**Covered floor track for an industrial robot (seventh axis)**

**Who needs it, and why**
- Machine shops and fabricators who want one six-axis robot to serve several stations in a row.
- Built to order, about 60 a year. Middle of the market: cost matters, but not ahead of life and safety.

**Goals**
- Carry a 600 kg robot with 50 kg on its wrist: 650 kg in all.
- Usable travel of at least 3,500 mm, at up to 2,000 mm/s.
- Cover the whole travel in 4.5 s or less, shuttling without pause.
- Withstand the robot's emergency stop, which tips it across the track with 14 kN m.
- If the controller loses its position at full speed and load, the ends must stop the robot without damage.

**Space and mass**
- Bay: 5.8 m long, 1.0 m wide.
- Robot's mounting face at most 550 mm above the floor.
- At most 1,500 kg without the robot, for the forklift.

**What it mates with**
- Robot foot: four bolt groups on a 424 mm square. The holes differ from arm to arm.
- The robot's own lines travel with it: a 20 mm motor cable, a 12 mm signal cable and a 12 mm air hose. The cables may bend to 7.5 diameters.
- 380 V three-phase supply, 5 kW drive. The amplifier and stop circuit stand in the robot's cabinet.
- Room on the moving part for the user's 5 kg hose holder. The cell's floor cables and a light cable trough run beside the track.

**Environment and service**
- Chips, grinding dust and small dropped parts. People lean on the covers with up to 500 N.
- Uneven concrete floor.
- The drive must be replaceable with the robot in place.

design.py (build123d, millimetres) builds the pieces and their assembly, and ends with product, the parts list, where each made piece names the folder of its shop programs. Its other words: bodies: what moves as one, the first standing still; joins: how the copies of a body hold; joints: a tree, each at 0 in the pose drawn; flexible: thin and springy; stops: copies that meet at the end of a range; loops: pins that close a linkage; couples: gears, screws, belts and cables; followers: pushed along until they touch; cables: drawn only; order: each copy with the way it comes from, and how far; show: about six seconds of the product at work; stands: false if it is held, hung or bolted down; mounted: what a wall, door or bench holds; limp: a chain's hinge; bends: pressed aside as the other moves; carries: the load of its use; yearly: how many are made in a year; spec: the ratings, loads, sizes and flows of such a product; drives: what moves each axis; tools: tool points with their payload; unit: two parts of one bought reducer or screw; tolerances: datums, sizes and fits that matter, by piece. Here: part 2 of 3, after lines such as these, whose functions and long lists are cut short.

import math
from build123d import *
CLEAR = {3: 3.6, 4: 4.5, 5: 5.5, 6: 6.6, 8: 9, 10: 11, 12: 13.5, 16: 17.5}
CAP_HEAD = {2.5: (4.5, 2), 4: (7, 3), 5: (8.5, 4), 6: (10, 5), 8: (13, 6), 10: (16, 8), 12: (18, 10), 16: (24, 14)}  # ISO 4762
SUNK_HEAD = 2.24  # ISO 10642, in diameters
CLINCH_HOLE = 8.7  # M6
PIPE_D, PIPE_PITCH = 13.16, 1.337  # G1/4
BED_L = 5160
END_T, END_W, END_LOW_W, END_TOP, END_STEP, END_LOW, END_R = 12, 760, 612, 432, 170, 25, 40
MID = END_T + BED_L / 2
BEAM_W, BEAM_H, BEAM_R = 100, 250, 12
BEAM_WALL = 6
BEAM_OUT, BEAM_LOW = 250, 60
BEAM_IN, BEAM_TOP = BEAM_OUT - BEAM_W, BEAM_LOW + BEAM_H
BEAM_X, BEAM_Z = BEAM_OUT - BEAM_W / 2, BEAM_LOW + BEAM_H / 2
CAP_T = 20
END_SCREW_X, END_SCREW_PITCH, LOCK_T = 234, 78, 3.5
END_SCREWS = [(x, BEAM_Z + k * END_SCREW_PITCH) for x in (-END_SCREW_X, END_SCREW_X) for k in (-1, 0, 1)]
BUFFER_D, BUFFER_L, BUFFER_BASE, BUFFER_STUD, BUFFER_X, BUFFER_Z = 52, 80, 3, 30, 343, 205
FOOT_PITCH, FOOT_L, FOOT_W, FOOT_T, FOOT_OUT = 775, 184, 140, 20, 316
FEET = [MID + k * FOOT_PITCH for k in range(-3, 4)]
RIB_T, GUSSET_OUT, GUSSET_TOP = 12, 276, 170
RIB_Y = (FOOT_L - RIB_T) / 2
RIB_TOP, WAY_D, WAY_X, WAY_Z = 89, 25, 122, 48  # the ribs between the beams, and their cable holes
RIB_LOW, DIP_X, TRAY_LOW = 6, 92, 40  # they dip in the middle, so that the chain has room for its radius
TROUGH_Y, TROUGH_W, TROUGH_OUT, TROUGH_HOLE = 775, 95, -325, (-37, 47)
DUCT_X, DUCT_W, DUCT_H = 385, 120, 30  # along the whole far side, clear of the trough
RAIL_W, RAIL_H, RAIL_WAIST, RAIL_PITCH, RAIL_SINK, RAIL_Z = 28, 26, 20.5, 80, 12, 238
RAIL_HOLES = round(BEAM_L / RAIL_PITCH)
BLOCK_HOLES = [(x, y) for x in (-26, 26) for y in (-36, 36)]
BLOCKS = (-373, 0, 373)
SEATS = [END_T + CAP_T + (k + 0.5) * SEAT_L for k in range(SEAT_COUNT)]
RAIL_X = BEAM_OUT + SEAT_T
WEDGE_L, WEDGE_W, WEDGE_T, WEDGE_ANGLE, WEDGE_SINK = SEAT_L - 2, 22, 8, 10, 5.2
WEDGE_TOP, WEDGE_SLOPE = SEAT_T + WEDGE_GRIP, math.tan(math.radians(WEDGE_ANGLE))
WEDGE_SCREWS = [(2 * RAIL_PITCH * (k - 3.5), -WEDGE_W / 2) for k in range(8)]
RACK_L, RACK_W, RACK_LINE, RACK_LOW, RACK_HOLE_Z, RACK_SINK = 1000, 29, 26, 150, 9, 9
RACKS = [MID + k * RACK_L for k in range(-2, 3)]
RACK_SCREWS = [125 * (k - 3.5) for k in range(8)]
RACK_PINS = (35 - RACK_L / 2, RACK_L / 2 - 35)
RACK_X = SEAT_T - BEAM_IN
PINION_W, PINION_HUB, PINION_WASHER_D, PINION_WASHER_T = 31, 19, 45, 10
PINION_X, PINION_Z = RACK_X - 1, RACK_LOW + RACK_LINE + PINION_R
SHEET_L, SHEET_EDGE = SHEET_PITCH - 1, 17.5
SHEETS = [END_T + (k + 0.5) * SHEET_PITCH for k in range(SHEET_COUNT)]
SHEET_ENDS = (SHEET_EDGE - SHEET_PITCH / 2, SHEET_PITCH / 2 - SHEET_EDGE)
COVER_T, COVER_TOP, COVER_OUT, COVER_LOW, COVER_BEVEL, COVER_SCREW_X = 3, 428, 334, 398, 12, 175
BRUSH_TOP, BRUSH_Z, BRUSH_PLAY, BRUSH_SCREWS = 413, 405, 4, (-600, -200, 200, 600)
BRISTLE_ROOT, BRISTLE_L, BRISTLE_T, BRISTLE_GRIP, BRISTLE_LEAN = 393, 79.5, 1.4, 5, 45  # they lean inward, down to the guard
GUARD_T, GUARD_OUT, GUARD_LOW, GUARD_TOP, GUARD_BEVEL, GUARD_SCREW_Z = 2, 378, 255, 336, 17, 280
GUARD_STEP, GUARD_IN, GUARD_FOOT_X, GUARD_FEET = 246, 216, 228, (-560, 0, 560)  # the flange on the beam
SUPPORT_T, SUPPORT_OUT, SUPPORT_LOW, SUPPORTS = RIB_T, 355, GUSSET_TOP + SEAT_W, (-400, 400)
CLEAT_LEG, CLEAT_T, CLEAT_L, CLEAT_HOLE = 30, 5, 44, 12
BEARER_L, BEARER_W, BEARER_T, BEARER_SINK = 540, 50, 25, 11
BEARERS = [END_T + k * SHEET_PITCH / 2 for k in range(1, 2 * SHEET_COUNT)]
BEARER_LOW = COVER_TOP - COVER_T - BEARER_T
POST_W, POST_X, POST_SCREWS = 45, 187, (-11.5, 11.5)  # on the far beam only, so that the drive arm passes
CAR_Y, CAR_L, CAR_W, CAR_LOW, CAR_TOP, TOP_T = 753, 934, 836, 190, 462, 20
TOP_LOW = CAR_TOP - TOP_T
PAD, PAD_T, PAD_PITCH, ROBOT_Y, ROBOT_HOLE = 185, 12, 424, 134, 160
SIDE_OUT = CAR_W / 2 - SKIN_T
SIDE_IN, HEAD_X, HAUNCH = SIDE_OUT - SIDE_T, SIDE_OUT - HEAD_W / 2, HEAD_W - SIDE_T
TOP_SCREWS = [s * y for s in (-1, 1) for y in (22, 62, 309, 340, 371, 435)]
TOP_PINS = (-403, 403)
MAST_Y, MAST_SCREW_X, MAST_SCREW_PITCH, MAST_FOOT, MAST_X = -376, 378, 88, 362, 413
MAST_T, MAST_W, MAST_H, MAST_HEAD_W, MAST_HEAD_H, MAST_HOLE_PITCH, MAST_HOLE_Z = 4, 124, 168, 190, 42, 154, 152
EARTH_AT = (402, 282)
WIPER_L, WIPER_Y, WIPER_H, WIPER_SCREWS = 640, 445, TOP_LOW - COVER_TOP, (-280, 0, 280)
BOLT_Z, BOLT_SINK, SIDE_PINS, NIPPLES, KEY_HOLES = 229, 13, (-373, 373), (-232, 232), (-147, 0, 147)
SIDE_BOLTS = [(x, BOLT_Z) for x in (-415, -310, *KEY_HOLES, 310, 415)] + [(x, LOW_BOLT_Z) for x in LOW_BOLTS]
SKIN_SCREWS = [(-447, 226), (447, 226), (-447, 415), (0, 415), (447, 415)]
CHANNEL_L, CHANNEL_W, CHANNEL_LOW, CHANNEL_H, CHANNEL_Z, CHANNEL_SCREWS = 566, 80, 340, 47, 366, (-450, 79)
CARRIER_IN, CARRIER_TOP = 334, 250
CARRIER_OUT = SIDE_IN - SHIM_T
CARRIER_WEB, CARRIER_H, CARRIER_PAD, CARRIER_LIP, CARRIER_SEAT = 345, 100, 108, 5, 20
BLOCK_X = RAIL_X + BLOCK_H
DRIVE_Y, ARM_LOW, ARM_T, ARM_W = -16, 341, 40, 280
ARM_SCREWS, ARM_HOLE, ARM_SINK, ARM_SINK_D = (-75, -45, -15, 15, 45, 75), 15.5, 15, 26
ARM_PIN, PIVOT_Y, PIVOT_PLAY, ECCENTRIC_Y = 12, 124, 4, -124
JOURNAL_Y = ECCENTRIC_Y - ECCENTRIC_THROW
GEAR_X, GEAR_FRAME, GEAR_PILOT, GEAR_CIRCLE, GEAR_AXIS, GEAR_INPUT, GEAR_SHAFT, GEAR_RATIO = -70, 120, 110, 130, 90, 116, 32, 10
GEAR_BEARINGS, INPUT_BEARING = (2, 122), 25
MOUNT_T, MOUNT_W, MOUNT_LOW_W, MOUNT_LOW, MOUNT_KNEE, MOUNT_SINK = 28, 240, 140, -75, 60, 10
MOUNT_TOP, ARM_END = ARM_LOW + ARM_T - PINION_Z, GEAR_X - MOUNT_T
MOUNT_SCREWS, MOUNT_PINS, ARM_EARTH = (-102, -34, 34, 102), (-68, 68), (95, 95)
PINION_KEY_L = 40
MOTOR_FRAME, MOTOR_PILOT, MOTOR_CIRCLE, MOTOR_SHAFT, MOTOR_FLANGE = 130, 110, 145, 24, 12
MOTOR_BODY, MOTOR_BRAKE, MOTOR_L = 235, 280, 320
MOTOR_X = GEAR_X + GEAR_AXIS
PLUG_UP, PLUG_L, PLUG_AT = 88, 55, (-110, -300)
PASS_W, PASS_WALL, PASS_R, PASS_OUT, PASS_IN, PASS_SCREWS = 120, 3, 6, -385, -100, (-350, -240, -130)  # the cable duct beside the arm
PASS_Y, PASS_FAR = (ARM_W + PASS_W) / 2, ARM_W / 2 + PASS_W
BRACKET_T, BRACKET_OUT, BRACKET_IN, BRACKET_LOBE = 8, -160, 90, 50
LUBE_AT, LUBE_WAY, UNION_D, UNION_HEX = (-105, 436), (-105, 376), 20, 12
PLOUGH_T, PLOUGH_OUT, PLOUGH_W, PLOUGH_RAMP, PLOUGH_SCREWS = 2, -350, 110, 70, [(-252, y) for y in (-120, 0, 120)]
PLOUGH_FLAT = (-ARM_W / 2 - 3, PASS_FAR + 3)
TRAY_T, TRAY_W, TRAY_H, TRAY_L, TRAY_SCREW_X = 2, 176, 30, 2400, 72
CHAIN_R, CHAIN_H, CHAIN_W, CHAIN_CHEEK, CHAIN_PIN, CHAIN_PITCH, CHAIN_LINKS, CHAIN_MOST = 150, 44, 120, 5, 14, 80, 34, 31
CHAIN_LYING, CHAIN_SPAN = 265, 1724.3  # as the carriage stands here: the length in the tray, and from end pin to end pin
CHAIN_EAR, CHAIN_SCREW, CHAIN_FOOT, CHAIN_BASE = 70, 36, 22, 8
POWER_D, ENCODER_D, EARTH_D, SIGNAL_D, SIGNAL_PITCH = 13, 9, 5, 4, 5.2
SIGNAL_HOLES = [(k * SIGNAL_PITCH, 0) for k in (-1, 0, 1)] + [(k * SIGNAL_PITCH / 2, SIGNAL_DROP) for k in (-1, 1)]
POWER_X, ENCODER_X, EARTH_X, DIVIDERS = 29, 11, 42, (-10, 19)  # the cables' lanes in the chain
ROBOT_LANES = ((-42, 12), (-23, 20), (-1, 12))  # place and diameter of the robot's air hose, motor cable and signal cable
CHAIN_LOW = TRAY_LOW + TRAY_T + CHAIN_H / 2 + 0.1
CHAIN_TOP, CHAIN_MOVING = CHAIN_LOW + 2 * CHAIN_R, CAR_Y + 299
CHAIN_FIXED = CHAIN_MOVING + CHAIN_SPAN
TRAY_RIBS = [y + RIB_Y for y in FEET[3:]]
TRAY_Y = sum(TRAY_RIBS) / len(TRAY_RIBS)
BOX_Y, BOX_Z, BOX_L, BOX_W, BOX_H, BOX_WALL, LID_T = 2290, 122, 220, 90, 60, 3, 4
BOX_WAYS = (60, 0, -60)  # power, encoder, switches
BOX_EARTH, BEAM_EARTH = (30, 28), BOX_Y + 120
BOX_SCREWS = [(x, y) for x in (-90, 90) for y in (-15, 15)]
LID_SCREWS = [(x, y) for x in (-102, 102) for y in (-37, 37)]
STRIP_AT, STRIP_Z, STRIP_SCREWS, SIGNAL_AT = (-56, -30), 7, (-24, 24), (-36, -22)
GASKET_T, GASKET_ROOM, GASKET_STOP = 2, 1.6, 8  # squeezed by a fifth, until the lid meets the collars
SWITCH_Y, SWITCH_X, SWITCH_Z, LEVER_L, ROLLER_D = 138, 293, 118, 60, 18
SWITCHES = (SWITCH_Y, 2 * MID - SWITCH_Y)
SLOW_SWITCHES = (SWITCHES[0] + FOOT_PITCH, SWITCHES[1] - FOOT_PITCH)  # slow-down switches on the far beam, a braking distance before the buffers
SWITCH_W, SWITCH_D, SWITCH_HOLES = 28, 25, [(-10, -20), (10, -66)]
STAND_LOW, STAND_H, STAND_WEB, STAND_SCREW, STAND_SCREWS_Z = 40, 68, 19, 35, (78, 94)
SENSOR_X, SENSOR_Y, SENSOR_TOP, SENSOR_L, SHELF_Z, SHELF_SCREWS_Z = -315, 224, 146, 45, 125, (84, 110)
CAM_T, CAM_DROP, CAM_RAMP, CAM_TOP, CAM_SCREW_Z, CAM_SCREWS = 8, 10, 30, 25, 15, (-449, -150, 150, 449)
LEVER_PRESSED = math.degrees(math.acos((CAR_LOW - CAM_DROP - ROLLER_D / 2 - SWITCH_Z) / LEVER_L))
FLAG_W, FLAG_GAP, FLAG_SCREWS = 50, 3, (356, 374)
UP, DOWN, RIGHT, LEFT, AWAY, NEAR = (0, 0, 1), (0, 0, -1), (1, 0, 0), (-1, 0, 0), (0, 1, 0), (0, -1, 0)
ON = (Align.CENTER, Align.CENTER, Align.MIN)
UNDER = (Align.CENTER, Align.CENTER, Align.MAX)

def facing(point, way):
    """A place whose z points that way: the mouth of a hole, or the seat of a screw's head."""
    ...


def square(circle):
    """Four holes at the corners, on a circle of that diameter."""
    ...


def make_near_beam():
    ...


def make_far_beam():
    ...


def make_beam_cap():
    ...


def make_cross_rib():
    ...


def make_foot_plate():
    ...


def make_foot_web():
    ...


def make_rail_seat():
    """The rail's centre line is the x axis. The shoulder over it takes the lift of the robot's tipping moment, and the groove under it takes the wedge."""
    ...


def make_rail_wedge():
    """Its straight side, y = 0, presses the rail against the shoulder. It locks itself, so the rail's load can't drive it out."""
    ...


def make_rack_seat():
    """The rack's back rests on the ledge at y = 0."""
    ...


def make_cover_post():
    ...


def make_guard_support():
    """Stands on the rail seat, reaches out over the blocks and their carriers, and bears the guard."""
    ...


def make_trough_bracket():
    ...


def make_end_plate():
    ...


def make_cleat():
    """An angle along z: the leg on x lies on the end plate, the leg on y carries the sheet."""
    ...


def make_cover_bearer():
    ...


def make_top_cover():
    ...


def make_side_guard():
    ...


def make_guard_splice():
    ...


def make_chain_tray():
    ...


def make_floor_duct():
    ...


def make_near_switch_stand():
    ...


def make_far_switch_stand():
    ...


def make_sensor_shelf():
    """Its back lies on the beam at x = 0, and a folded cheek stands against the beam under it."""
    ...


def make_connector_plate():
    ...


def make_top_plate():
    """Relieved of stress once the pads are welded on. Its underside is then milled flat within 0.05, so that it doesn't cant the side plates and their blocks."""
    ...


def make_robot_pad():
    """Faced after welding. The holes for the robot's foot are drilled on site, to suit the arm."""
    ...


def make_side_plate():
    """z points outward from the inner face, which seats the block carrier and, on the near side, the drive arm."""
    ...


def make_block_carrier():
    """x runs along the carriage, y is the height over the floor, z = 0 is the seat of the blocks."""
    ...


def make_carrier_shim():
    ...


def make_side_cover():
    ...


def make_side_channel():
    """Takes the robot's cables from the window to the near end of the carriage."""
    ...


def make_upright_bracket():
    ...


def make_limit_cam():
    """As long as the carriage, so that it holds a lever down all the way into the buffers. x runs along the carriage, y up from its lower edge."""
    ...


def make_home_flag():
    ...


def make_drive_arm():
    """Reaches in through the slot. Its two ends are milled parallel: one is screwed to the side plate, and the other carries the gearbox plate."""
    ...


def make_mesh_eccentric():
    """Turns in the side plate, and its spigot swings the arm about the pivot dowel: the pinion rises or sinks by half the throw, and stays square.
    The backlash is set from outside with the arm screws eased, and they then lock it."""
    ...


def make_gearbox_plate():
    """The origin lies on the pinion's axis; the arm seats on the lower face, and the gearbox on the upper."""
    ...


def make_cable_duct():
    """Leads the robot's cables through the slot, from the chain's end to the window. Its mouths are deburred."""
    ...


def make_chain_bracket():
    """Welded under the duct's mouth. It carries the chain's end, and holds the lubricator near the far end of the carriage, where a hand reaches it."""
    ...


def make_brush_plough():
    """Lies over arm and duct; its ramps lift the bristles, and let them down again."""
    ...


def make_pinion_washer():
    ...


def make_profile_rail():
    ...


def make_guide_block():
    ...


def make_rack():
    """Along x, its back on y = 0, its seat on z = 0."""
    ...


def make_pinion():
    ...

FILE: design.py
def make_key(width, height, length):
    """DIN 6885 A, along x."""
    with BuildPart() as key:
        with BuildSketch():
            SlotOverall(length, width)
        extrude(amount=height)
        chamfer(key.faces().sort_by(Axis.Z)[0].edges() + key.faces().sort_by(Axis.Z)[-1].edges(), 0.5)
    return key.part


# The gearbox stands on its output flange, z = 0; the motor comes from -x, at the height GEAR_AXIS.
GEAR_FACE = Plane(origin=(-GEAR_INPUT, 0, GEAR_AXIS), x_dir=UP, z_dir=LEFT)
SHAFT_END, SHAFT_SHOULDER = PINION_X + 2 - GEAR_X, PINION_X + PINION_W + PINION_HUB - GEAR_X
PINION_KEY = Plane(origin=(0, GEAR_SHAFT / 2 - 5, (SHAFT_END + SHAFT_SHOULDER) / 2), x_dir=UP, z_dir=AWAY)
MOTOR_KEY = Plane(origin=(0, MOTOR_SHAFT / 2 - 4, 30), x_dir=UP, z_dir=AWAY)


def make_gearbox_housing():
    with BuildPart() as housing:
        with BuildSketch():
            RectangleRounded(GEAR_FRAME, GEAR_FRAME, 10)
        extrude(amount=16)
        Cylinder(GEAR_PILOT / 2 - 0.01, 10, align=UNDER)
        chamfer(housing.edges().group_by(Axis.Z)[0], 1)
        Cylinder(104 / 2, GEAR_AXIS, align=ON)
        with BuildSketch(Plane.XY.offset(GEAR_AXIS)) as cube:
            Rectangle(116, 116)
            chamfer(cube.vertices(), 10)
        extrude(amount=58, both=True)
        with BuildSketch(GEAR_FACE):
            RectangleRounded(MOTOR_FRAME, MOTOR_FRAME, 10)
        extrude(amount=-20)
        with Locations(GEAR_FACE):
            Cylinder(100 / 2, 60, align=UNDER)
            CounterBoreHole(48 / 2, MOTOR_PILOT / 2, 5, 70)
            Hole(54 / 2, INPUT_BEARING)
            with Locations((0, 0, -INPUT_BEARING)):
                Cylinder(68 / 2, 15, align=UNDER, mode=Mode.SUBTRACT)
            with Locations(*square(MOTOR_CIRCLE)):
                Hole(8 / 2, 20)
        with BuildSketch(Plane.XZ):  # bearing seats and the room of the wheel
            Polygon((0, -10), (20.1, -10), (20.1, 2), (40, 2), (40, 60), (52, 60), (52, 116), (40, 116), (40, 142), (0, 142), align=None)
        revolve(mode=Mode.SUBTRACT)
        with Locations(*square(GEAR_CIRCLE)):
            Hole(8 / 2, 16)
    return housing.part


def make_gearbox_output():
    with BuildPart() as output:
        with BuildSketch(Plane.XZ):  # shaft and hypoid wheel, drawn to its pitch cone and without the offset
            Polygon((0, SHAFT_END), (GEAR_SHAFT / 2 - 1, SHAFT_END), (GEAR_SHAFT / 2, SHAFT_END + 1), (GEAR_SHAFT / 2, SHAFT_SHOULDER), (20, SHAFT_SHOULDER), (20, 20), (24, 20), (24, 68), (49, 68),
                    (49, GEAR_AXIS - 7.3), (35, GEAR_AXIS - 5.3), (35, 78), (24, 78), (24, 122), (20, 122), (20, 140), (0, 140), align=None)
        revolve()
        with BuildSketch(PINION_KEY):
            SlotOverall(PINION_KEY_L, 10)
        extrude(amount=8, mode=Mode.SUBTRACT)
        with Locations(facing((0, 0, SHAFT_END), DOWN)):
            Hole(12 / 2, 28)  # DIN 332 centre thread
    return output.part


def make_gearbox_bearing(outside, width):
    with BuildPart() as bearing:
        Cylinder(outside / 2, width, align=ON)
        Hole(40.04 / 2)
        chamfer(bearing.edges().filter_by(GeomType.CIRCLE), 1)
    return bearing.part


def make_gearbox_input():
    """Hub and hypoid pinion, in the motor's coordinates; its bearing sits between two collars."""
    with BuildPart() as hub:
        with BuildSketch(Plane.XZ):
            Polygon((MOTOR_SHAFT / 2, 8), (23, 8), (23, INPUT_BEARING), (20, INPUT_BEARING), (20, INPUT_BEARING + 15), (23, INPUT_BEARING + 15), (23, 58), (7, 58),
                    (7, GEAR_INPUT - 49), (5, GEAR_INPUT - 35), (0, GEAR_INPUT - 35), (0, 52), (MOTOR_SHAFT / 2, 52), align=None)
        revolve()
        Box(8, MOTOR_SHAFT / 2 + 3.3, 50, align=(Align.CENTER, Align.MIN, Align.MIN), mode=Mode.SUBTRACT)
    return hub.part


# The motor's flange face is z = 0, its shaft points to +z and its sockets stand on +y.
def make_motor_case():
    with BuildPart() as case:
        with BuildSketch():
            RectangleRounded(MOTOR_FRAME, MOTOR_FRAME, 10)
        extrude(amount=-MOTOR_FLANGE)
        Cylinder(MOTOR_PILOT / 2 - 0.01, 4, align=ON)
        chamfer(case.edges().group_by(Axis.Z)[-1], 1)
        for frame, length in ((MOTOR_FRAME, MOTOR_BODY), (MOTOR_FRAME - 4, MOTOR_BRAKE)):
            with BuildSketch():
                RegularPolygon(frame / 2 - 1, 8, major_radius=False, rotation=22.5)
            extrude(amount=-length)
        Cylinder(96 / 2, MOTOR_L, align=UNDER)
        fillet(case.edges().group_by(Axis.Z)[0], 6)
        for z in PLUG_AT:  # angled M23 sockets for power and brake, and for the encoder
            with Locations(facing((0, 0, z), AWAY)):
                Cylinder(26 / 2, PLUG_UP + 13, align=ON)
            with Locations((0, PLUG_UP, z)):
                Cylinder(23 / 2, 26, align=ON)
        with BuildSketch(Plane.XZ):
            Polygon((0, 4), (15.05, 4), (15.05, -25), (58, -25), (58, -220), (15.05, -220), (15.05, -238), (52, -238), (52, -274), (10, -274), (10, -282), (42, -282), (42, -315), (0, -315), align=None)
        revolve(mode=Mode.SUBTRACT)
        with Locations(*square(MOTOR_CIRCLE)):
            Hole(CLEAR[8] / 2, MOTOR_FLANGE)
    return case.part


def make_motor_stator():
    with BuildPart() as stator:
        with BuildSketch(Plane.XZ):  # the stack, and the heads of the winding
            Polygon((39, -35), (54, -35), (54, -55), (58, -55), (58, -190), (54, -190), (54, -210), (39, -210), (39, -190), (35.8, -190), (35.8, -55), (39, -55), align=None)
        revolve()
    return stator.part


def make_motor_rotor():
    with BuildPart() as rotor:
        with BuildSketch(Plane.XZ):  # shaft, magnet core, brake disc and encoder stub
            Polygon((0, 50), (MOTOR_SHAFT / 2 - 1, 50), (MOTOR_SHAFT / 2, 49), (MOTOR_SHAFT / 2, 5), (15, 5), (15, -55), (35, -55), (35, -190), (15, -190), (15, -240), (44, -240), (44, -245), (9, -245),
                    (9, -284), (4.5, -284), (4.5, -305), (0, -305), align=None)
        revolve()
        with BuildSketch(MOTOR_KEY):
            SlotOverall(32, 8)
        extrude(amount=7, mode=Mode.SUBTRACT)
    return rotor.part


def make_motor_brake():
    with BuildPart() as brake:
        with Locations((0, 0, -274)):
            Cylinder(100 / 2, 28.7, align=ON)
            Hole(30 / 2, 30)
    return brake.part


def make_motor_encoder():
    with BuildPart() as encoder:
        with Locations((0, 0, -282)):
            Cylinder(58 / 2, 28, align=UNDER)
            CounterBoreHole(9.2 / 2, 20 / 2, 3, 25)
    return encoder.part


def make_motor_plug():
    """M23, keyed; its nut screws onto the socket from z = 0 to 10."""
    with BuildPart() as plug:
        with BuildSketch(Plane.XZ):
            Polygon((11.5, 0), (13.5, 0), (13.5, 18), (12, 18), (12, 42), (10, PLUG_L), (7, PLUG_L), (7, 44), (0, 44), (0, 10), (11.5, 10), align=None)
        revolve()
    return plug.part


# ---------------------------------------------------------------- bought: chain, lubrication, seals and switches


def cheeks(outer, pins, end):
    """A pair of cheeks from the x axis to y = end. Outer cheeks have bores at these places along y, inner ones pins."""
    t = CHAIN_CHEEK - 0.2
    x = CHAIN_W / 2 - (t if outer else 2 * CHAIN_CHEEK)
    with BuildPart() as pair:
        with BuildSketch(Plane.YZ.offset(x), Plane.YZ.offset(-x - t)):
            with Locations((end / 2, 0)):
                Rectangle(abs(end), CHAIN_H)
            with Locations(*[(y, 0) for y in pins]):
                Circle(CHAIN_H / 2)
        extrude(amount=t)
        with Locations(*[facing((s * x, y, 0), (s, 0, 0)) for s in (-1, 1) for y in pins]):
            if outer:
                Cylinder(CHAIN_PIN / 2 + 0.1, t, align=ON, mode=Mode.SUBTRACT)
            else:
                Cylinder(CHAIN_PIN / 2, 2 * t, align=ON)
    return pair.part


def make_chain_link(outer):
    """Its joints are the x axis, and one pitch along y. The cross bars snap open, so that cables are laid in with their plugs on."""
    with BuildPart() as link:
        add(cheeks(outer, (0, CHAIN_PITCH), CHAIN_PITCH))
        with Locations(*[(0, CHAIN_PITCH / 2, s * (CHAIN_H / 2 - 2)) for s in (-1, 1)]):
            Box(CHAIN_W - CHAIN_CHEEK * (1 if outer else 3), 24, 4)  # cross bars
        with Locations(*[(x, CHAIN_PITCH / 2, 0) for x in DIVIDERS]):
            Box(3, 10, CHAIN_H - 4)  # dividers between the power and the signal cables
    return link.part


def make_chain_end(outer, drop):
    """Its joint is the x axis, and its base lies so far below. The outer one is the moving end."""
    with BuildPart() as end:
        add(cheeks(outer, (0,), -CHAIN_SCREW))
        with Locations((0, -CHAIN_SCREW, -drop)):
            Box(CHAIN_W, CHAIN_FOOT, 5, align=ON)
            with GridLocations(CHAIN_W - 2 * CHAIN_CHEEK, 1, 2, 1):
                Box(2 * CHAIN_CHEEK, CHAIN_FOOT, drop + CHAIN_H / 2, align=ON)
            with GridLocations(2 * CHAIN_EAR, 1, 2, 1):
                Box(2 * CHAIN_EAR - CHAIN_W, CHAIN_FOOT, CHAIN_BASE, align=ON)
                Hole(CLEAR[6] / 2, CHAIN_BASE)
            Box(CHAIN_W, 12, drop + 16, align=ON)  # the split clamp that relieves the cables, drawn shut
        for x, d in ((POWER_X, POWER_D), (ENCODER_X, ENCODER_D), (EARTH_X, EARTH_D), *ROBOT_LANES):
            with Locations(facing((x, -CHAIN_SCREW, 0), AWAY)):
                Hole(d / 2, CHAIN_FOOT)
    return end.part


def make_lubricator():
    with BuildPart() as can:
        with BuildSketch(Plane.XZ):
            Polygon((2, 9), (PIPE_D / 2, 9), (PIPE_D / 2, 0), (11, 0), (11, -8), (34, -24), (34, -90), (35.5, -90), (35.5, -114), (33, -117), (0, -117), (0, -10), (2, -10), align=None)
        revolve()
    return can.part


def make_tube_fitting():
    """Screws into the bracket from below, at z = 0, and takes the lubricator under its hexagon."""
    with BuildPart() as fitting:
        with BuildSketch():
            RegularPolygon(24 / 2, 6, major_radius=False)
        extrude(amount=-UNION_HEX)
        Cylinder(UNION_D / 2, BRACKET_T, align=ON)
        Cylinder(11 / 2, BRACKET_T + 10, align=ON)
        with Locations(facing((0, 0, -UNION_HEX), DOWN)):
            CounterBoreHole(4.1 / 2, PIPE_D / 2, 11)
    return fitting.part


def make_grease_nipple():
    """DIN 71412 A."""
    with BuildPart() as nipple:
        Cylinder(8 / 2, 5.5, align=UNDER)
        chamfer(nipple.edges().group_by(Axis.Z)[0], 0.6)
        with BuildSketch():
            RegularPolygon(9 / 2, 6, major_radius=False, rotation=30)
        extrude(amount=3)
        with BuildSketch(Plane.XZ):
            Polygon((0, 3), (3, 3), (2.45, 4.4), (2.45, 5.8), (3.25, 6.8), (3.25, 7.9), (1.6, 10.5), (0, 10.5), align=None)
        revolve()
        with Locations((0, 0, 10.5)):
            Cylinder(1, 1, mode=Mode.SUBTRACT)
            with Locations((0, 0, -0.9)):
                Sphere(0.9)  # the ball that closes it
        with Locations((0, 0, -5.5)):
            Cylinder(2.5 / 2, 8.5, align=ON, mode=Mode.SUBTRACT)
    return nipple.part


def make_grease_tee():
    with BuildPart() as tee:
        Cylinder(8 / 2, 7, align=UNDER)
        Box(12, 12, 18, align=ON)
        with Locations(facing((0, 0, 12), RIGHT)):
            Cylinder(9 / 2, 32)
            Hole(4.1 / 2)
        Hole(3 / 2, 12)
    return tee.part


def make_buffer():
    r = BUFFER_D / 2
    with BuildPart() as buffer:
        with BuildSketch(Plane.XZ) as half:
            Polygon((0, BUFFER_BASE), (r, BUFFER_BASE), (r, 38), (r - 3, 43), (r, 48), (r, BUFFER_L - 6), (r - 6, BUFFER_L), (0, BUFFER_L), align=None)
            fillet(half.vertices().filter_by(lambda v: v.X > 1 and v.Y > BUFFER_BASE + 1), 4)
        revolve()
    return buffer.part


def make_buffer_stud():
    with BuildPart() as stud:
        Cylinder(BUFFER_D / 2, BUFFER_BASE, align=ON)
        Cylinder(12 / 2, BUFFER_STUD, align=UNDER)
        chamfer(stud.edges().group_by(Axis.Z)[0], 1)
    return stud.part


def leaning(start, end, width):
    """A strip along the bristles, measured from the mouth of their holder."""
    with BuildSketch(mode=Mode.PRIVATE) as strip:
        with Locations(Location((0, BRISTLE_ROOT), 180 + BRISTLE_LEAN) * Pos((start + end) / 2, 0)):
            Rectangle(end - start, width)
    return strip.face()


def make_brush_holder():
    """Its leg lies against the cover's flange at x = 0."""
    with BuildPart() as holder:
        with BuildSketch(Plane.XZ):
            with Locations((0, BRUSH_TOP)):
                Rectangle(2, BRUSH_TOP - BRISTLE_ROOT - 3, align=(Align.MIN, Align.MAX))
            add(leaning(-BRISTLE_GRIP - 3, 0, 6))
        extrude(amount=SHEET_L / 2, both=True)
        add(make_slot_brush(), mode=Mode.SUBTRACT)
        with BuildSketch(Plane.YZ):
            with Locations(*[(y, BRUSH_Z) for y in BRUSH_SCREWS]):
                SlotCenterToCenter(BRUSH_PLAY, CLEAR[3])  # slots take up the scatter of the pitch
        extrude(amount=2, mode=Mode.SUBTRACT)
    return holder.part


def make_slot_brush():
    # The bristles, of 0.3 nylon, close the slot from the cover to the guard; they are drawn as one sheet
    with BuildPart() as brush:
        with BuildSketch(Plane.XZ):
            add(leaning(-BRISTLE_GRIP, BRISTLE_L, BRISTLE_T))
        extrude(amount=SHEET_L / 2 - 1, both=True)
    return brush.part


def make_parted_slot_brush():
    """The same bristles where the carriage stands: the plough holds them up."""
    along, top = SHEETS[0] - CAR_Y - DRIVE_Y, ARM_LOW + ARM_T + PLOUGH_T + 0.5
    near, far, reach = along - PLOUGH_FLAT[0], along - PLOUGH_FLAT[1], top - GUARD_TOP
    run = reach * PLOUGH_RAMP / ARM_T
    with BuildPart() as brush:
        add(make_slot_brush())
        with BuildSketch(Plane.YZ):
            Polygon((far - run - 2, GUARD_TOP), (near + run + 2, GUARD_TOP), (near + 2, top), (far - 2, top), align=None)
        extrude(amount=-BRISTLE_L, mode=Mode.SUBTRACT)
        with Locations((top + BRISTLE_T / 2 - BRISTLE_ROOT, (near + far) / 2, top)):
            Box(reach, near - far, BRISTLE_T, align=(Align.MAX, Align.CENTER, Align.MIN))
    return brush.part


def make_cover_wiper():
    """Its bristles sweep the cover, and are trimmed back where the cover's screw heads pass."""
    with BuildPart() as wiper:
        with BuildSketch(Plane.YZ):
            Polygon((-8, 0), (-8, -2), (11, -2), (11, -6), (12, -WIPER_H), (17, -WIPER_H), (18, -6), (18, 0), align=None)
        extrude(amount=WIPER_L / 2, both=True)
        with Locations((-COVER_SCREW_X, 0, -WIPER_H), (COVER_SCREW_X, 0, -WIPER_H)):
            Box(14, 40, 3.5, align=ON, mode=Mode.SUBTRACT)
        with Locations(*[(x, 0) for x in WIPER_SCREWS]):
            Hole(CLEAR[5] / 2, 2)
    return wiper.part


def make_limit_switch():
    """Its back lies on z = 0, and the lever turns about z."""
    with BuildPart() as switch:
        with BuildSketch():
            with Locations((0, -43)):
                RectangleRounded(SWITCH_W, 58, 2)
        extrude(amount=SWITCH_D)
        with Locations((0, -43, SWITCH_D)):
            Box(SWITCH_W - 4, 34, 2, align=ON)  # terminal cover
        with BuildSketch():
            with Locations((0, 1)):
                RectangleRounded(24, 32, 5)  # head
        extrude(amount=SWITCH_D)
        with Locations(facing((0, -72, SWITCH_D / 2), NEAR)):
            Cylinder(14 / 2, 10, align=ON)  # cable gland
        with Locations((0, 0, SWITCH_D)):
            Hole(7.1 / 2, 18)
        with Locations(*SWITCH_HOLES):
            Hole(CLEAR[4] / 2, SWITCH_D)
    return switch.part


def make_switch_lever():
    with BuildPart() as lever:
        with BuildSketch(Plane.XZ):
            Polygon((0, 8), (3.5, 8), (3.5, SWITCH_D + 0.3), (8, SWITCH_D + 0.3), (8, SWITCH_D + 9), (4, SWITCH_D + 9), (4, SWITCH_D + 13), (0, SWITCH_D + 13), align=None)
        revolve()
        with BuildSketch(Plane.XY.offset(SWITCH_D + 5)):
            with Locations((0, LEVER_L / 2)):
                SlotCenterToCenter(LEVER_L, 10, rotation=90)
        extrude(amount=3.5)
        with Locations((0, LEVER_L, SWITCH_D + 8.5)):
            Cylinder(ROLLER_D / 2, 7, align=ON)
    return lever.part


def make_home_sensor():
    with BuildPart() as sensor:
        Cylinder(12 / 2, SENSOR_L - 6, align=UNDER)
        Cylinder(9 / 2, SENSOR_L, align=UNDER)
        chamfer(sensor.edges().group_by(Axis.Z)[-1], 0.6)
    return sensor.part


def box_rim():
    with BuildSketch() as rim:
        RectangleRounded(BOX_L, BOX_W, 6)
        RectangleRounded(BOX_L - 2 * BOX_WALL, BOX_W - 2 * BOX_WALL, 3, mode=Mode.SUBTRACT)
        with Locations(*LID_SCREWS):
            RectangleRounded(14, 14, 5)
    return rim.sketch


def make_box_gasket():
    with BuildPart() as gasket:
        extrude(box_rim(), amount=GASKET_T, dir=UP)
        with Locations(*LID_SCREWS):
            Hole(GASKET_STOP / 2 + 0.25)
    return gasket.part


def make_junction_box():
    with BuildPart() as box:
        with BuildSketch():
            RectangleRounded(BOX_L, BOX_W, 6)
        extrude(amount=BOX_WALL)
        extrude(box_rim(), amount=BOX_H - GASKET_ROOM, dir=UP)
        with Locations(*LID_SCREWS):
            Cylinder(GASKET_STOP / 2, BOX_H, align=ON)
        with Locations(STRIP_AT):
            Box(60, 10, STRIP_Z, align=ON)
        with Locations(*[(x, y, BOX_H) for x, y in LID_SCREWS]):
            Hole(5 / 2, 12)
        with Locations(*BOX_SCREWS):
            Hole(CLEAR[5] / 2, BOX_WALL)
        with Locations(*[(x, 0) for x in BOX_WAYS]):
            Hole(WAY_D / 2, BOX_WALL)
        with Locations(BOX_EARTH):
            Hole(CLEAR[6] / 2, BOX_WALL)
        with Locations(*[(STRIP_AT[0] + x, STRIP_AT[1]) for x in STRIP_SCREWS]):
            Hole(2.5 / 2, STRIP_Z)
    return box.part


def make_terminal_strip():
    with BuildPart() as strip:
        Box(61, 5, 2.5, align=ON)
        with GridLocations(8, 1, 8, 1):
            Box(7, 16.5, 6.4, align=ON)
            with GridLocations(1, 8.4, 1, 2):
                Cylinder(3, 13, align=ON)
            with Locations(facing((0, 0, 3.4), AWAY)):
                Hole(2.8 / 2, 10)
        with Locations(*[(x, 0, 6.4) for x in STRIP_SCREWS]):
            CounterBoreHole(2.7 / 2, 5 / 2, 0.4, 10)
    return strip.part


def make_panel_socket(thread, mate, front, pins):
    """A keyed round socket that screws into the panel at z = 0."""
    with BuildPart() as socket:
        Cylinder(thread / 2, 12, align=UNDER)
        with BuildSketch():
            RegularPolygon(thread / 2 + 2, 6, major_radius=False)
        extrude(amount=4)
        Cylinder(mate / 2, front, align=ON)
        with Locations((0, 0, front)):
            Hole(mate / 2 - 1.5, 9)
        with Locations((0, 0, front - 9)):
            with PolarLocations(mate / 4.5, pins):
                Cylinder(mate / 28, 7, align=ON)
            with Locations((0, mate / 2 - 1.5)):
                Box(1.5, 2, 8, align=ON)
    return socket.part


def make_cable_gland(d, holes=((0, 0),)):
    """Drawn tight on a cable of that diameter in each hole."""
    with BuildPart() as gland:
        Cylinder(25 / 2, 8, align=UNDER)
        with BuildSketch():
            RegularPolygon(30 / 2, 6, major_radius=False)
        extrude(amount=18)
        Cylinder(26 / 2, 26, align=ON)
        fillet(gland.edges().group_by(Axis.Z)[-1], 4)
        with Locations(*holes):
            Hole(d / 2)
    return gland.part


def make_grommet(wall):
    """The wall that it sits in lies under z = 0."""
    with BuildPart() as grommet:
        with Locations((0, 0, 1), (0, 0, -wall - 1)):
            Cylinder(WAY_D / 2 + 2.5, 2)
        fillet(grommet.edges(), 0.8)
        Cylinder(WAY_D / 2, wall, align=UNDER)
        Hole(WAY_D / 2 - 3)
    return grommet.part


# ---------------------------------------------------------------- bought: fasteners


def key_socket(top, across, depth):
    with BuildPart() as socket:
        with BuildSketch(Plane.XY.offset(top)):
            RegularPolygon(across / 2, 6, major_radius=False)
        extrude(amount=-depth)
    return socket.part


def make_cap_screw(d, length):
    head, key = CAP_HEAD[d]
    with BuildPart() as screw:
        Cylinder(head / 2, d, align=ON)
        Cylinder(d / 2, length, align=UNDER)
        chamfer(screw.edges().group_by(Axis.Z)[-1], d / 10)
        chamfer(screw.edges().group_by(Axis.Z)[0], min(0.6, d / 8))
        add(key_socket(d, key, 0.55 * d), mode=Mode.SUBTRACT)
    return screw.part


def make_button_screw(d, length):
    """ISO 7380."""
    rim, top, flat = 0.95 * d, 0.55 * d, 0.38 * d
    with BuildPart() as screw:
        with BuildSketch(Plane.XZ):
            with BuildLine():
                Polyline((flat, top), (0, top), (0, -length), (flat, -length), (d / 2, 0.12 * d - length), (d / 2, 0), (rim, 0), (rim, 0.08 * d))
                RadiusArc((rim, 0.08 * d), (flat, top), -1.1 * d)
            make_face()
        revolve()
        add(key_socket(top, (d + 1) / 2, d / 3), mode=Mode.SUBTRACT)
    return screw.part


def make_sunk_screw(d, length):
    head = SUNK_HEAD * d / 2
    with BuildPart() as screw:
        with BuildSketch(Plane.XZ):
            Polygon((0, 0), (0, -length), (0.4 * d, -length), (d / 2, 0.1 * d - length), (d / 2, d / 2 - head), (head, 0), align=None)
        revolve()
        add(key_socket(0, d - 4, 0.4 * d), mode=Mode.SUBTRACT)
    return screw.part


def make_nut(d, across, height):
    with BuildPart() as nut:
        with BuildSketch():
            RegularPolygon(across / 2, 6, major_radius=False)
            Circle(d / 2, mode=Mode.SUBTRACT)
        extrude(amount=height)
    return nut.part


def make_lock_nut():
    """ISO 10511, M4."""
    with BuildPart() as nut:
        add(make_nut(4, 7, 3.2))
        Cylinder(6.6 / 2, 5, align=ON)
        chamfer(nut.edges().group_by(Axis.Z)[-1], 0.5)
        Hole(4 / 2)
    return nut.part


def make_clinch_nut():
    with BuildPart() as nut:
        Cylinder(11 / 2, 4, align=ON)
        Cylinder(CLINCH_HOLE / 2, 0.9, align=UNDER)
        Hole(6 / 2)
    return nut.part


def make_washer(bore, outside, t):
    with BuildPart() as washer:
        Cylinder(outside / 2, t, align=ON)
        Hole(bore / 2)
    return washer.part


def make_spring_washer():
    """DIN 7980, M16, pressed flat."""
    with BuildPart() as washer:
        Cylinder(24.4 / 2, LOCK_T, align=ON)
        Hole(24.4 / 2 - LOCK_T)
        with Locations(Location((24.4 / 2, 0, LOCK_T / 2), (30, 0, 0))):
            Box(24.4 / 2, 0.52, 4 * LOCK_T, mode=Mode.SUBTRACT)
    return washer.part


def make_dowel(d, length):
    with BuildPart() as dowel:
        Cylinder(d / 2, length, align=ON)
        chamfer(dowel.edges().filter_by(GeomType.CIRCLE), d / 10)
    return dowel.part


def make_pivot_dowel():
    """ISO 8733: the thread in its upper end takes a puller."""
    with BuildPart() as dowel:
        add(make_dowel(ARM_PIN, 32))
        with Locations((0, 0, 32)):
            Hole(6 / 2, 12)
    return dowel.part


# ---------------------------------------------------------------- places

TURNS = (Rot(0, 0, 180), Rot(0, 0, 0))  # what is drawn for the far side, turned for the near side and left as it is
ENDS = [Pos(0, MID, 0) * turn * Pos(0, -BED_L / 2, 0) for turn in reversed(TURNS)]  # inner faces of the near and the far end plate
CAR = Pos(0, CAR_Y, 0)
ARM = CAR * Pos(0, DRIVE_Y, ARM_LOW)


def upright(x, y=0, z=0):
    """A place whose x runs along the bed, y up and z toward the far side."""
    return Plane(origin=(x, y, z), x_dir=AWAY, z_dir=RIGHT).location


def across(x, y, z=0):
    """A place whose x runs across the bed, y up and z toward the near end."""
    return Plane(origin=(x, y, z), x_dir=RIGHT, z_dir=NEAR).location


def both(stations, *places):
    """These places at each station along the bed, on the near side and then on the far side."""
    return [Pos(0, y, 0) * turn * place for turn in TURNS for y in stations for place in places]


GEARBOX = upright(GEAR_X, CAR_Y + DRIVE_Y, PINION_Z)
MOTOR = Plane(origin=(MOTOR_X, CAR_Y + DRIVE_Y - GEAR_INPUT, PINION_Z), x_dir=LEFT, z_dir=AWAY).location
MOUNT = GEARBOX * Pos(0, 0, -MOUNT_T)
PINION = GEARBOX * Pos(0, 0, PINION_X - GEAR_X)
BOX = upright(BEAM_OUT, BOX_Y, BOX_Z)
INSIDE = upright(BEAM_IN, BOX_Y, BOX_Z) * Rot(180, 0, 0)
BED_EARTHS = (BOX * Pos(*BOX_EARTH, BOX_WALL), facing((BEAM_IN, BEAM_EARTH, BOX_Z), LEFT))
LID = BOX * Pos(0, 0, BOX_H + LID_T)
LEVERS = [Pos(0, y, 0) * turn * upright(SWITCH_X, 0, SWITCH_Z) for turn, stations in zip(TURNS, (SWITCHES, SLOW_SWITCHES)) for y in stations]

LEANS = (0, 0, LEVER_PRESSED, 0)
GUARD_CLEATS = [Plane(origin=(s * (GUARD_OUT - GUARD_T), 0, GUARD_SCREW_Z), x_dir=(-s, 0, 0), z_dir=(0, 0, -s)).location for s in (-1, 1)]
COVER_CLEATS = [Plane(origin=(s * COVER_SCREW_X, 0, COVER_TOP - COVER_T), x_dir=DOWN, z_dir=RIGHT).location for s in (-1, 1)]
CLEATS = [end * place for end in ENDS for place in GUARD_CLEATS + COVER_CLEATS]
WEDGES = both(SEATS, upright(BEAM_OUT + WEDGE_TOP, 0, RAIL_Z - RAIL_W / 2))
SEAMS = BEARERS[1::2]
BRUSHES = both(SHEETS, Pos(COVER_OUT, 0, 0))
CAMS = both([CAR_Y], upright(CARRIER_IN - CAM_T, 0, CAR_LOW))


def chain_line(s):
    """The line of the chain's pins, so far from where its bend begins."""
    turn = min(max(s / CHAIN_R, 0), math.pi)
    return Vector(min(s, 0) - max(s - math.pi * CHAIN_R, 0) + CHAIN_R * math.sin(turn), -CHAIN_R * math.cos(turn))


def chain_bends(travel):
    """How far each joint of the chain is bent, from the fixed end on, when the carriage has run so far."""
    pins, s = [], -CHAIN_PITCH - CHAIN_LYING - travel / 2
    for _ in range(CHAIN_LINKS + 3):
        pins.append(chain_line(s))
        arc = CHAIN_PITCH
        for _ in range(4):  # a link is a chord of the line
            arc *= CHAIN_PITCH / (chain_line(s + arc) - pins[-1]).length
        s += arc
    return [round((b - a).get_angle(c - b), 4) for a, b, c in zip(pins, pins[1:], pins[2:])]


def chain_places(travel):
    """The places of the links, and last of the moving end's joint."""
    places = [Pos(0, CHAIN_FIXED, CHAIN_LOW)]
    for bend in chain_bends(travel)[1:]:
        places.append(places[-1] * Pos(0, CHAIN_PITCH, 0) * Rot(bend, 0, 0))
    return places


LINKS = chain_places(0)

if __name__ == "__main__":
    beam_cap, cross_rib, foot_plate, foot_web = make_beam_cap(), make_cross_rib(), make_foot_plate(), make_foot_web()
    rail_seat, rack_seat, cover_post, cover_bearer = make_rail_seat(), make_rack_seat(), make_cover_post(), make_cover_bearer()
    end_plate, cleat, top_cover, side_guard, guard_splice = make_end_plate(), make_cleat(), make_top_cover(), make_side_guard(), make_guard_splice()
    robot_pad, side_plate, block_carrier, side_cover = make_robot_pad(), make_side_plate(), make_block_carrier(), make_side_cover()
    limit_cam, guard_support, carrier_shim, holder = make_limit_cam(), make_guard_support(), make_carrier_shim(), make_brush_holder()
    rail, block, rack, bearing, plug = make_profile_rail(), make_guide_block(), make_rack(), make_gearbox_bearing(80, 18), make_motor_plug()
    buffer, stud, brush, wiper, switch, lever = make_buffer(), make_buffer_stud(), make_slot_brush(), make_cover_wiper(), make_limit_switch(), make_switch_lever()
    nipple, tee, grommet, rib_grommet = make_grease_nipple(), make_grease_tee(), make_grommet(BOX_WALL + BEAM_WALL), make_grommet(RIB_T)
    outer_link, inner_link = make_chain_link(True), make_chain_link(False)
    near_stand, far_stand, rail_wedge, floor_duct = make_near_switch_stand(), make_far_switch_stand(), make_rail_wedge(), make_floor_duct()
    m2_5x12, m4x35, m5x12, m5x16 = make_cap_screw(2.5, 12), make_cap_screw(4, 35), make_cap_screw(5, 12), make_cap_screw(5, 16)
    m6x16, m8x16, m8x30 = make_cap_screw(6, 16), make_cap_screw(8, 16), make_cap_screw(8, 30)
    m10x20, m10x35, m12x35, m16x35 = make_cap_screw(10, 20), make_cap_screw(10, 35), make_cap_screw(12, 35), make_cap_screw(16, 35)
    button, button_m3, sunk_m12 = make_button_screw(5, 10), make_button_screw(3, 6), make_sunk_screw(12, 40)
    washer_m6, washer_m10, washer_m12, washer_m16 = make_washer(6.4, 12, 1.6), make_washer(10.5, 20, 2), make_washer(13, 24, 2.5), make_spring_washer()
    nut_m12, thin_nut, lock_nut, clinch_nut, socket_nut = make_nut(12, 18, 10.8), make_nut(12, 18, 6), make_lock_nut(), make_clinch_nut(), make_nut(25, 30, 3.5)
    dowel_8, dowel_10 = make_dowel(8, 40), make_dowel(10, 40)

    assembly = Compound(children=[
        Pos(-BEAM_X, MID, BEAM_Z) * make_near_beam(),  # Near beam-1
        Pos(BEAM_X, MID, BEAM_Z) * make_far_beam(),  # Far beam-1
        *[end * across(s * BEAM_X, CAP_T, BEAM_Z) * Rot(0, 0, 90 - 90 * s) * beam_cap for end in ENDS for s in (-1, 1)],  # Beam cap
        *[across(0, y + k + RIB_T / 2) * cross_rib for y in FEET for k in (-RIB_Y, RIB_Y)],  # Cross rib
        *[place * foot_plate for place in both(FEET, Pos(FOOT_OUT, 0, 0))],  # Foot plate
        *[place * foot_web for place in both(FEET, upright(BEAM_OUT - BEAM_R - RIB_T, 0, FOOT_T))],  # Foot web
        *[place * rail_seat for place in both(SEATS, upright(BEAM_OUT, 0, RAIL_Z))],  # Rail seat
        *[upright(-BEAM_IN, y, RACK_LOW) * rack_seat for y in RACKS],  # Rack seat
        *[Pos(POST_X, y, BEARER_LOW) * cover_post for y in BEARERS],  # Cover post
        *[place * guard_support for place in both(SHEETS, *[across(0, y + SUPPORT_T / 2) for y in SUPPORTS])],  # Guard support
        Pos(0, TROUGH_Y, 0) * make_trough_bracket(),  # Trough bracket-1
        *[Pos(DUCT_X, y, 0) * floor_duct for y in SHEETS],  # Floor duct

        *[place * rail for place in both([MID], upright(RAIL_X, 0, RAIL_Z))],  # Profile rail
        *[place * m8x30 for place in both([END_T + CAP_T + (k + 0.5) * RAIL_PITCH for k in range(RAIL_HOLES)], upright(RAIL_X + RAIL_H - RAIL_SINK, 0, RAIL_Z))],  # Rail screw
        *[place * rail_wedge for place in WEDGES],  # Rail wedge
        *[place * Pos(x, y, -WEDGE_SINK) * m5x12 for place in WEDGES for x, y in WEDGE_SCREWS],  # Wedge screw, thread lock
        *[upright(RACK_X, y, RACK_LOW) * rack for y in RACKS],  # Rack
        *[upright(RACK_X + RACK_W - RACK_SINK, y + k, RACK_LOW + RACK_HOLE_Z) * m8x30 for y in RACKS for k in RACK_SCREWS],  # Rack screw
        *[upright(RACK_X + RACK_W - 40, y + k, RACK_LOW + RACK_HOLE_Z) * dowel_8 for y in RACKS for k in RACK_PINS],  # Rack dowel

        *[end * across(0, 0) * end_plate for end in ENDS],  # End plate
        *[end * across(x, -END_T, z) * washer_m16 for end in ENDS for x, z in END_SCREWS],  # End washer
        *[end * across(x, -END_T - LOCK_T, z) * m16x35 for end in ENDS for x, z in END_SCREWS],  # End screw
        *[end * facing((x, 0, BUFFER_Z), AWAY) * buffer for end in ENDS for x in (-BUFFER_X, BUFFER_X)],  # Buffer
        *[end * facing((x, 0, BUFFER_Z), AWAY) * stud for end in ENDS for x in (-BUFFER_X, BUFFER_X)],  # Buffer stud
        *[end * across(x, -END_T, BUFFER_Z) * washer_m12 for end in ENDS for x in (-BUFFER_X, BUFFER_X)],  # Buffer washer
        *[end * across(x, -END_T - 2.5, BUFFER_Z) * nut_m12 for end in ENDS for x in (-BUFFER_X, BUFFER_X)],  # Buffer nut
        *[place * cleat for place in CLEATS],  # Cleat
        *[place * facing((SHEET_EDGE, CLEAT_T, z), AWAY) * m5x12 for place in CLEATS for z in (-CLEAT_HOLE, CLEAT_HOLE)],  # Cleat screw

        *[place * side_guard for place in both(SHEETS, Pos())],  # Side guard
        *[place * button for place in both(SHEETS, *[Pos(GUARD_FOOT_X, y, BEAM_TOP + GUARD_T) for y in GUARD_FEET])],  # Guard screw
        *[place * guard_splice for place in both(SEAMS, upright(GUARD_OUT - GUARD_T - CLEAT_T, 0, GUARD_SCREW_Z))],  # Guard splice
        *[place * button for place in both(SEAMS, *[upright(GUARD_OUT, y, GUARD_SCREW_Z + z) for y in (-SHEET_EDGE, SHEET_EDGE) for z in (-CLEAT_HOLE, CLEAT_HOLE)])],  # Splice screw
        *[place * m5x12 for place in both((END_T + SHEET_EDGE, END_T + BED_L - SHEET_EDGE), *[upright(GUARD_OUT, 0, GUARD_SCREW_Z + z) for z in (-CLEAT_HOLE, CLEAT_HOLE)])],  # Guard end screw
        *[Pos(0, y, BEARER_LOW) * cover_bearer for y in BEARERS],  # Cover bearer
        *[Pos(POST_X + x, y, BEARER_LOW + BEARER_T - BEARER_SINK) * m10x35 for y in BEARERS for x in POST_SCREWS],  # Bearer screw
        *[Pos(0, y, 0) * top_cover for y in SHEETS],  # Top cover
        *[Pos(x, y + k, COVER_TOP) * button for y in SHEETS for k in SHEET_ENDS for x in (-COVER_SCREW_X, COVER_SCREW_X)],  # Cover screw
        *[place * holder for place in BRUSHES],  # Brush holder
        BRUSHES[0] * make_parted_slot_brush(),  # Parted slot brush-1
        *[place * brush for place in BRUSHES[1:]],  # Slot brush
        *[place * button_m3 for place in both(SHEETS, *[upright(COVER_OUT + 2, y, BRUSH_Z) for y in BRUSH_SCREWS])],  # Brush screw

        Pos(-BEAM_OUT, SWITCHES[0], 0) * near_stand,  # Near switch stand-1
        Pos(-BEAM_OUT, SWITCHES[1], 0) * far_stand,  # Far switch stand-1
        Pos(BEAM_OUT, SLOW_SWITCHES[1], 0) * TURNS[0] * near_stand,  # Near switch stand-2
        Pos(BEAM_OUT, SLOW_SWITCHES[0], 0) * TURNS[0] * far_stand,  # Far switch stand-2
        *[facing((s * (BEAM_OUT + 3), y + way * STAND_SCREW, z), (s, 0, 0)) * m5x12 for s, stations in ((-1, SWITCHES), (1, SLOW_SWITCHES)) for y, way in zip(stations, (-1, 1)) for z in STAND_SCREWS_Z],  # Stand screw
        *[place * switch for place in LEVERS],  # Limit switch
        *[place * Rot(0, 0, lean) * lever for place, lean in zip(LEVERS, LEANS)],  # Switch lever
        *[place * Pos(x, y, SWITCH_D) * m4x35 for place in LEVERS for x, y in SWITCH_HOLES],  # Switch screw
        *[place * facing((x, y, -3), DOWN) * lock_nut for place in LEVERS for x, y in SWITCH_HOLES],  # Switch nut
        Pos(-BEAM_OUT, SENSOR_Y, 0) * make_sensor_shelf(),  # Sensor shelf-1
        *[facing((-BEAM_OUT - 3, SENSOR_Y, z), LEFT) * m5x12 for z in SHELF_SCREWS_Z],  # Shelf screw
        Pos(SENSOR_X, SENSOR_Y, SENSOR_TOP) * make_home_sensor(),  # Home sensor-1
        *[Pos(SENSOR_X, SENSOR_Y, z) * thin_nut for z in (SHELF_Z, SHELF_Z - 3 - 6)],  # Sensor nut

        Pos(0, TRAY_Y, TRAY_LOW) * make_chain_tray(),  # Chain tray-1
        *[facing((x, CHAIN_FIXED - CHAIN_SCREW, TRAY_LOW), DOWN) * clinch_nut for x in (-CHAIN_EAR, CHAIN_EAR)],  # Tray nut
        *[Pos(x, y, TRAY_LOW + TRAY_T) * button for y in TRAY_RIBS for x in (-TRAY_SCREW_X, TRAY_SCREW_X)],  # Tray screw
        LINKS[0] * make_chain_end(False, CHAIN_LOW - TRAY_LOW - TRAY_T),  # Chain fixed end-1
        *[place * outer_link for place in LINKS[:-1:2]],  # Outer chain link
        *[place * inner_link for place in LINKS[1::2]],  # Inner chain link
        Pos(0, CHAIN_MOVING, CHAIN_TOP) * make_chain_end(True, CHAIN_TOP - ARM_LOW),  # Chain moving end-1
        *[Pos(x, CHAIN_FIXED - CHAIN_SCREW, TRAY_LOW + TRAY_T + CHAIN_BASE) * m6x16 for x in (-CHAIN_EAR, CHAIN_EAR)],  # Fixed end screw, thread lock
        *[Pos(x, CHAIN_MOVING - CHAIN_SCREW, ARM_LOW + CHAIN_BASE) * m6x16 for x in (-CHAIN_EAR, CHAIN_EAR)],  # Moving end screw, thread lock
        INSIDE * Pos(BOX_WAYS[0], 0, 0) * make_cable_gland(POWER_D),  # Power gland-1
        INSIDE * Pos(BOX_WAYS[1], 0, 0) * make_cable_gland(ENCODER_D),  # Encoder gland-1
        INSIDE * Pos(BOX_WAYS[2], 0, 0) * make_cable_gland(SIGNAL_D, SIGNAL_HOLES),  # Switch gland-1
        BOX * make_junction_box(),  # Junction box-1
        BOX * Pos(0, 0, BOX_H - GASKET_ROOM) * make_box_gasket(),  # Box gasket-1
        *[BOX * Pos(x, y, BOX_WALL) * m5x12 for x, y in BOX_SCREWS],  # Box screw
        *[BOX * Pos(x, 0, BOX_WALL) * grommet for x in BOX_WAYS],  # Grommet
        *[across(x, y + k - RIB_T / 2, WAY_Z) * rib_grommet for x, feet in ((-WAY_X, FEET), (WAY_X, FEET[1:-1])) for y in feet for k in (-RIB_Y, RIB_Y)],  # Rib grommet
        *[place * washer_m6 for place in BED_EARTHS],  # Bed earth washer
        *[place * Pos(0, 0, 1.6) * m6x16 for place in BED_EARTHS],  # Bed earth screw
        BOX * Pos(*STRIP_AT, STRIP_Z) * make_terminal_strip(),  # Terminal strip-1
        *[BOX * Pos(STRIP_AT[0] + x, STRIP_AT[1], STRIP_Z + 6) * m2_5x12 for x in STRIP_SCREWS],  # Strip screw
        LID * Pos(0, 0, -LID_T) * make_connector_plate(),  # Connector plate-1
        *[LID * Pos(x, y, 0) * m5x12 for x, y in LID_SCREWS],  # Lid screw
        LID * Pos(BOX_WAYS[0], 0, 0) * make_panel_socket(25, 23, 22, 6),  # Power socket-1
        LID * Pos(BOX_WAYS[1], 0, 0) * make_panel_socket(25, 23, 22, 12),  # Encoder socket-1
        LID * Pos(*SIGNAL_AT, 0) * make_panel_socket(16, 12, 15, 8),  # Switch socket-1
        *[LID * facing((x, 0, -LID_T), DOWN) * socket_nut for x in BOX_WAYS[:2]],  # Socket nut
        LID * facing((*SIGNAL_AT, -LID_T), DOWN) * make_nut(16, 19, 3),  # Switch socket nut-1

        *[place * block for place in both([CAR_Y + y for y in BLOCKS], upright(RAIL_X, 0, RAIL_Z))],  # Guide block
        *[place * block_carrier for place in both([CAR_Y], upright(BLOCK_X))],  # Block carrier
        *[place * m10x35 for place in both([CAR_Y + y for y in BLOCKS], *[upright(BLOCK_X + CARRIER_SEAT, u, RAIL_Z + v) for u, v in BLOCK_HOLES])],  # Block screw
        *[place * nipple for place in both([CAR_Y + y for y in NIPPLES], upright(CARRIER_OUT, 0, BOLT_Z))],  # Grease nipple
        *[place * tee for place in both([CAR_Y + y for y in NIPPLES], upright(CARRIER_IN, 0, BOLT_Z) * Rot(180, 0, 0))],  # Grease tee
        *[place * limit_cam for place in CAMS],  # Limit cam
        *[place * facing((x, CAM_SCREW_Z, 0), DOWN) * m5x16 for place in CAMS for x in CAM_SCREWS],  # Cam screw
        CAR * Pos(0, BLOCKS[0], CAR_LOW) * make_home_flag(),  # Home flag-1
        *[CAR * facing((-x, BLOCKS[0], CAR_LOW - 3), DOWN) * m5x12 for x in FLAG_SCREWS],  # Flag screw, thread lock
        *[place * carrier_shim for place in both([CAR_Y], upright(CARRIER_OUT))],  # Carrier shim
        *[place * side_plate for place in both([CAR_Y], upright(SIDE_IN))],  # Side plate
        *[place * m12x35 for place in both([CAR_Y], *[upright(SIDE_OUT - BOLT_SINK, y, z) for y, z in SIDE_BOLTS])],  # Side screw
        *[place * dowel_10 for place in both([CAR_Y + y for y in SIDE_PINS], upright(SIDE_IN - 20, 0, BOLT_Z))],  # Side dowel
        CAR * Pos(0, 0, TOP_LOW) * make_top_plate(),  # Top plate-1
        *[CAR * Pos(x * PAD_PITCH / 2, ROBOT_Y + y * PAD_PITCH / 2, CAR_TOP) * robot_pad for x in (-1, 1) for y in (-1, 1)],  # Robot pad
        *[place * sunk_m12 for place in both([CAR_Y + y for y in TOP_SCREWS], Pos(HEAD_X, 0, CAR_TOP))],  # Top screw
        *[place * dowel_10 for place in both([CAR_Y + y for y in TOP_PINS], Pos(HEAD_X, 0, TOP_LOW - 20.5))],  # Top dowel
        *[CAR * turn * Pos(0, WIPER_Y, TOP_LOW) * wiper for turn in TURNS],  # Cover wiper
        *[CAR * turn * facing((x, WIPER_Y, TOP_LOW - 2), DOWN) * button for turn in TURNS for x in WIPER_SCREWS],  # Wiper screw
        *[place * side_cover for place in both([CAR_Y], upright(SIDE_OUT))],  # Side cover
        *[place * button for place in both([CAR_Y], *[upright(CAR_W / 2, y, z) for y, z in SKIN_SCREWS])],  # Side cover screw
        CAR * Pos(-(CAR_W + CHANNEL_W) / 2, -CAR_L / 2, CHANNEL_LOW) * make_side_channel(),  # Side channel-1
        *[CAR * facing((-CAR_W / 2 - 3, y, CHANNEL_Z), LEFT) * m6x16 for y in CHANNEL_SCREWS],  # Channel screw
        CAR * Pos(MAST_X, MAST_Y, CAR_TOP) * make_upright_bracket(),  # Upright bracket-1
        *[CAR * Pos(MAST_SCREW_X, MAST_Y + k * MAST_SCREW_PITCH / 2, CAR_TOP + MAST_T) * m8x16 for k in (-1, 1)],  # Bracket screw, thread lock
        CAR * Pos(*EARTH_AT, CAR_TOP) * washer_m10,  # Earth washer-1
        CAR * Pos(*EARTH_AT, CAR_TOP + 2) * m10x20,  # Earth screw-1

        ARM * make_drive_arm(),  # Drive arm-1
        ARM * Plane(origin=(-SIDE_IN, JOURNAL_Y, ARM_T / 2), x_dir=AWAY, z_dir=LEFT).location * make_mesh_eccentric(),  # Mesh eccentric-1
        ARM * facing((20 - SIDE_IN, PIVOT_Y, ARM_T / 2), LEFT) * make_pivot_dowel(),  # Pivot dowel-1
        *[ARM * facing((ARM_SINK - SIDE_OUT, y, ARM_T / 2), LEFT) * washer_m12 for y in ARM_SCREWS],  # Arm washer
        *[ARM * facing((ARM_SINK - SIDE_OUT - 2.5, y, ARM_T / 2), LEFT) * m12x35 for y in ARM_SCREWS],  # Arm screw, thread lock
        ARM * Pos(0, PASS_Y, ARM_T / 2) * make_cable_duct(),  # Cable duct-1
        *[ARM * facing((x, ARM_W / 2 + PASS_WALL, ARM_T / 2), AWAY) * m8x16 for x in PASS_SCREWS],  # Duct screw, thread lock
        ARM * Pos(0, 0, -BRACKET_T) * make_chain_bracket(),  # Chain bracket-1
        ARM * make_brush_plough(),  # Brush plough-1
        *[ARM * Pos(x, y, ARM_T + PLOUGH_T) * button for x, y in PLOUGH_SCREWS],  # Plough screw, thread lock
        MOUNT * make_gearbox_plate(),  # Gearbox plate-1
        *[ARM * facing((ARM_END - 20, y, ARM_T / 2), RIGHT) * dowel_10 for y in MOUNT_PINS],  # Plate dowel
        *[ARM * facing((GEAR_X - BOLT_SINK, y, ARM_T / 2), RIGHT) * m12x35 for y in MOUNT_SCREWS],  # Plate screw, thread lock
        GEARBOX * Pos(*ARM_EARTH, 0) * washer_m6,  # Arm earth washer-1
        GEARBOX * Pos(*ARM_EARTH, 1.6) * m6x16,  # Arm earth screw-1
        GEARBOX * make_gearbox_housing(),  # Gearbox housing-1
        GEARBOX * make_gearbox_output(),  # Gearbox output-1
        *[GEARBOX * Pos(0, 0, z) * bearing for z in GEAR_BEARINGS],  # Gearbox bearing
        MOTOR * make_gearbox_input(),  # Gearbox input-1
        MOTOR * Pos(0, 0, INPUT_BEARING) * make_gearbox_bearing(68, 15),  # Input bearing-1
        *[MOUNT * facing((x, y, MOUNT_SINK), DOWN) * m8x30 for x, y in square(GEAR_CIRCLE)],  # Gearbox screw, thread lock
        GEARBOX * PINION_KEY.location * make_key(10, 8, PINION_KEY_L),  # Pinion key-1
        PINION * make_pinion(),  # Pinion-1
        PINION * Rot(180, 0, 0) * make_pinion_washer(),  # Pinion washer-1
        PINION * facing((0, 0, -PINION_WASHER_T), DOWN) * make_sunk_screw(12, 35),  # Pinion screw, thread lock-1
        MOTOR * make_motor_case(),  # Motor case-1
        MOTOR * make_motor_stator(),  # Motor stator-1
        MOTOR * make_motor_rotor(),  # Motor rotor-1
        MOTOR * make_motor_brake(),  # Motor brake-1
        MOTOR * make_motor_encoder(),  # Motor encoder-1
        MOTOR * MOTOR_KEY.location * make_key(8, 7, 32),  # Motor key-1
        *[MOTOR * facing((x, y, -MOTOR_FLANGE), DOWN) * m8x30 for x, y in square(MOTOR_CIRCLE)],  # Motor screw, thread lock
        MOTOR * Pos(0, PLUG_UP, PLUG_AT[0] + 16) * plug,  # Power plug-1
        MOTOR * Pos(0, PLUG_UP, PLUG_AT[1] + 16) * plug,  # Encoder plug-1
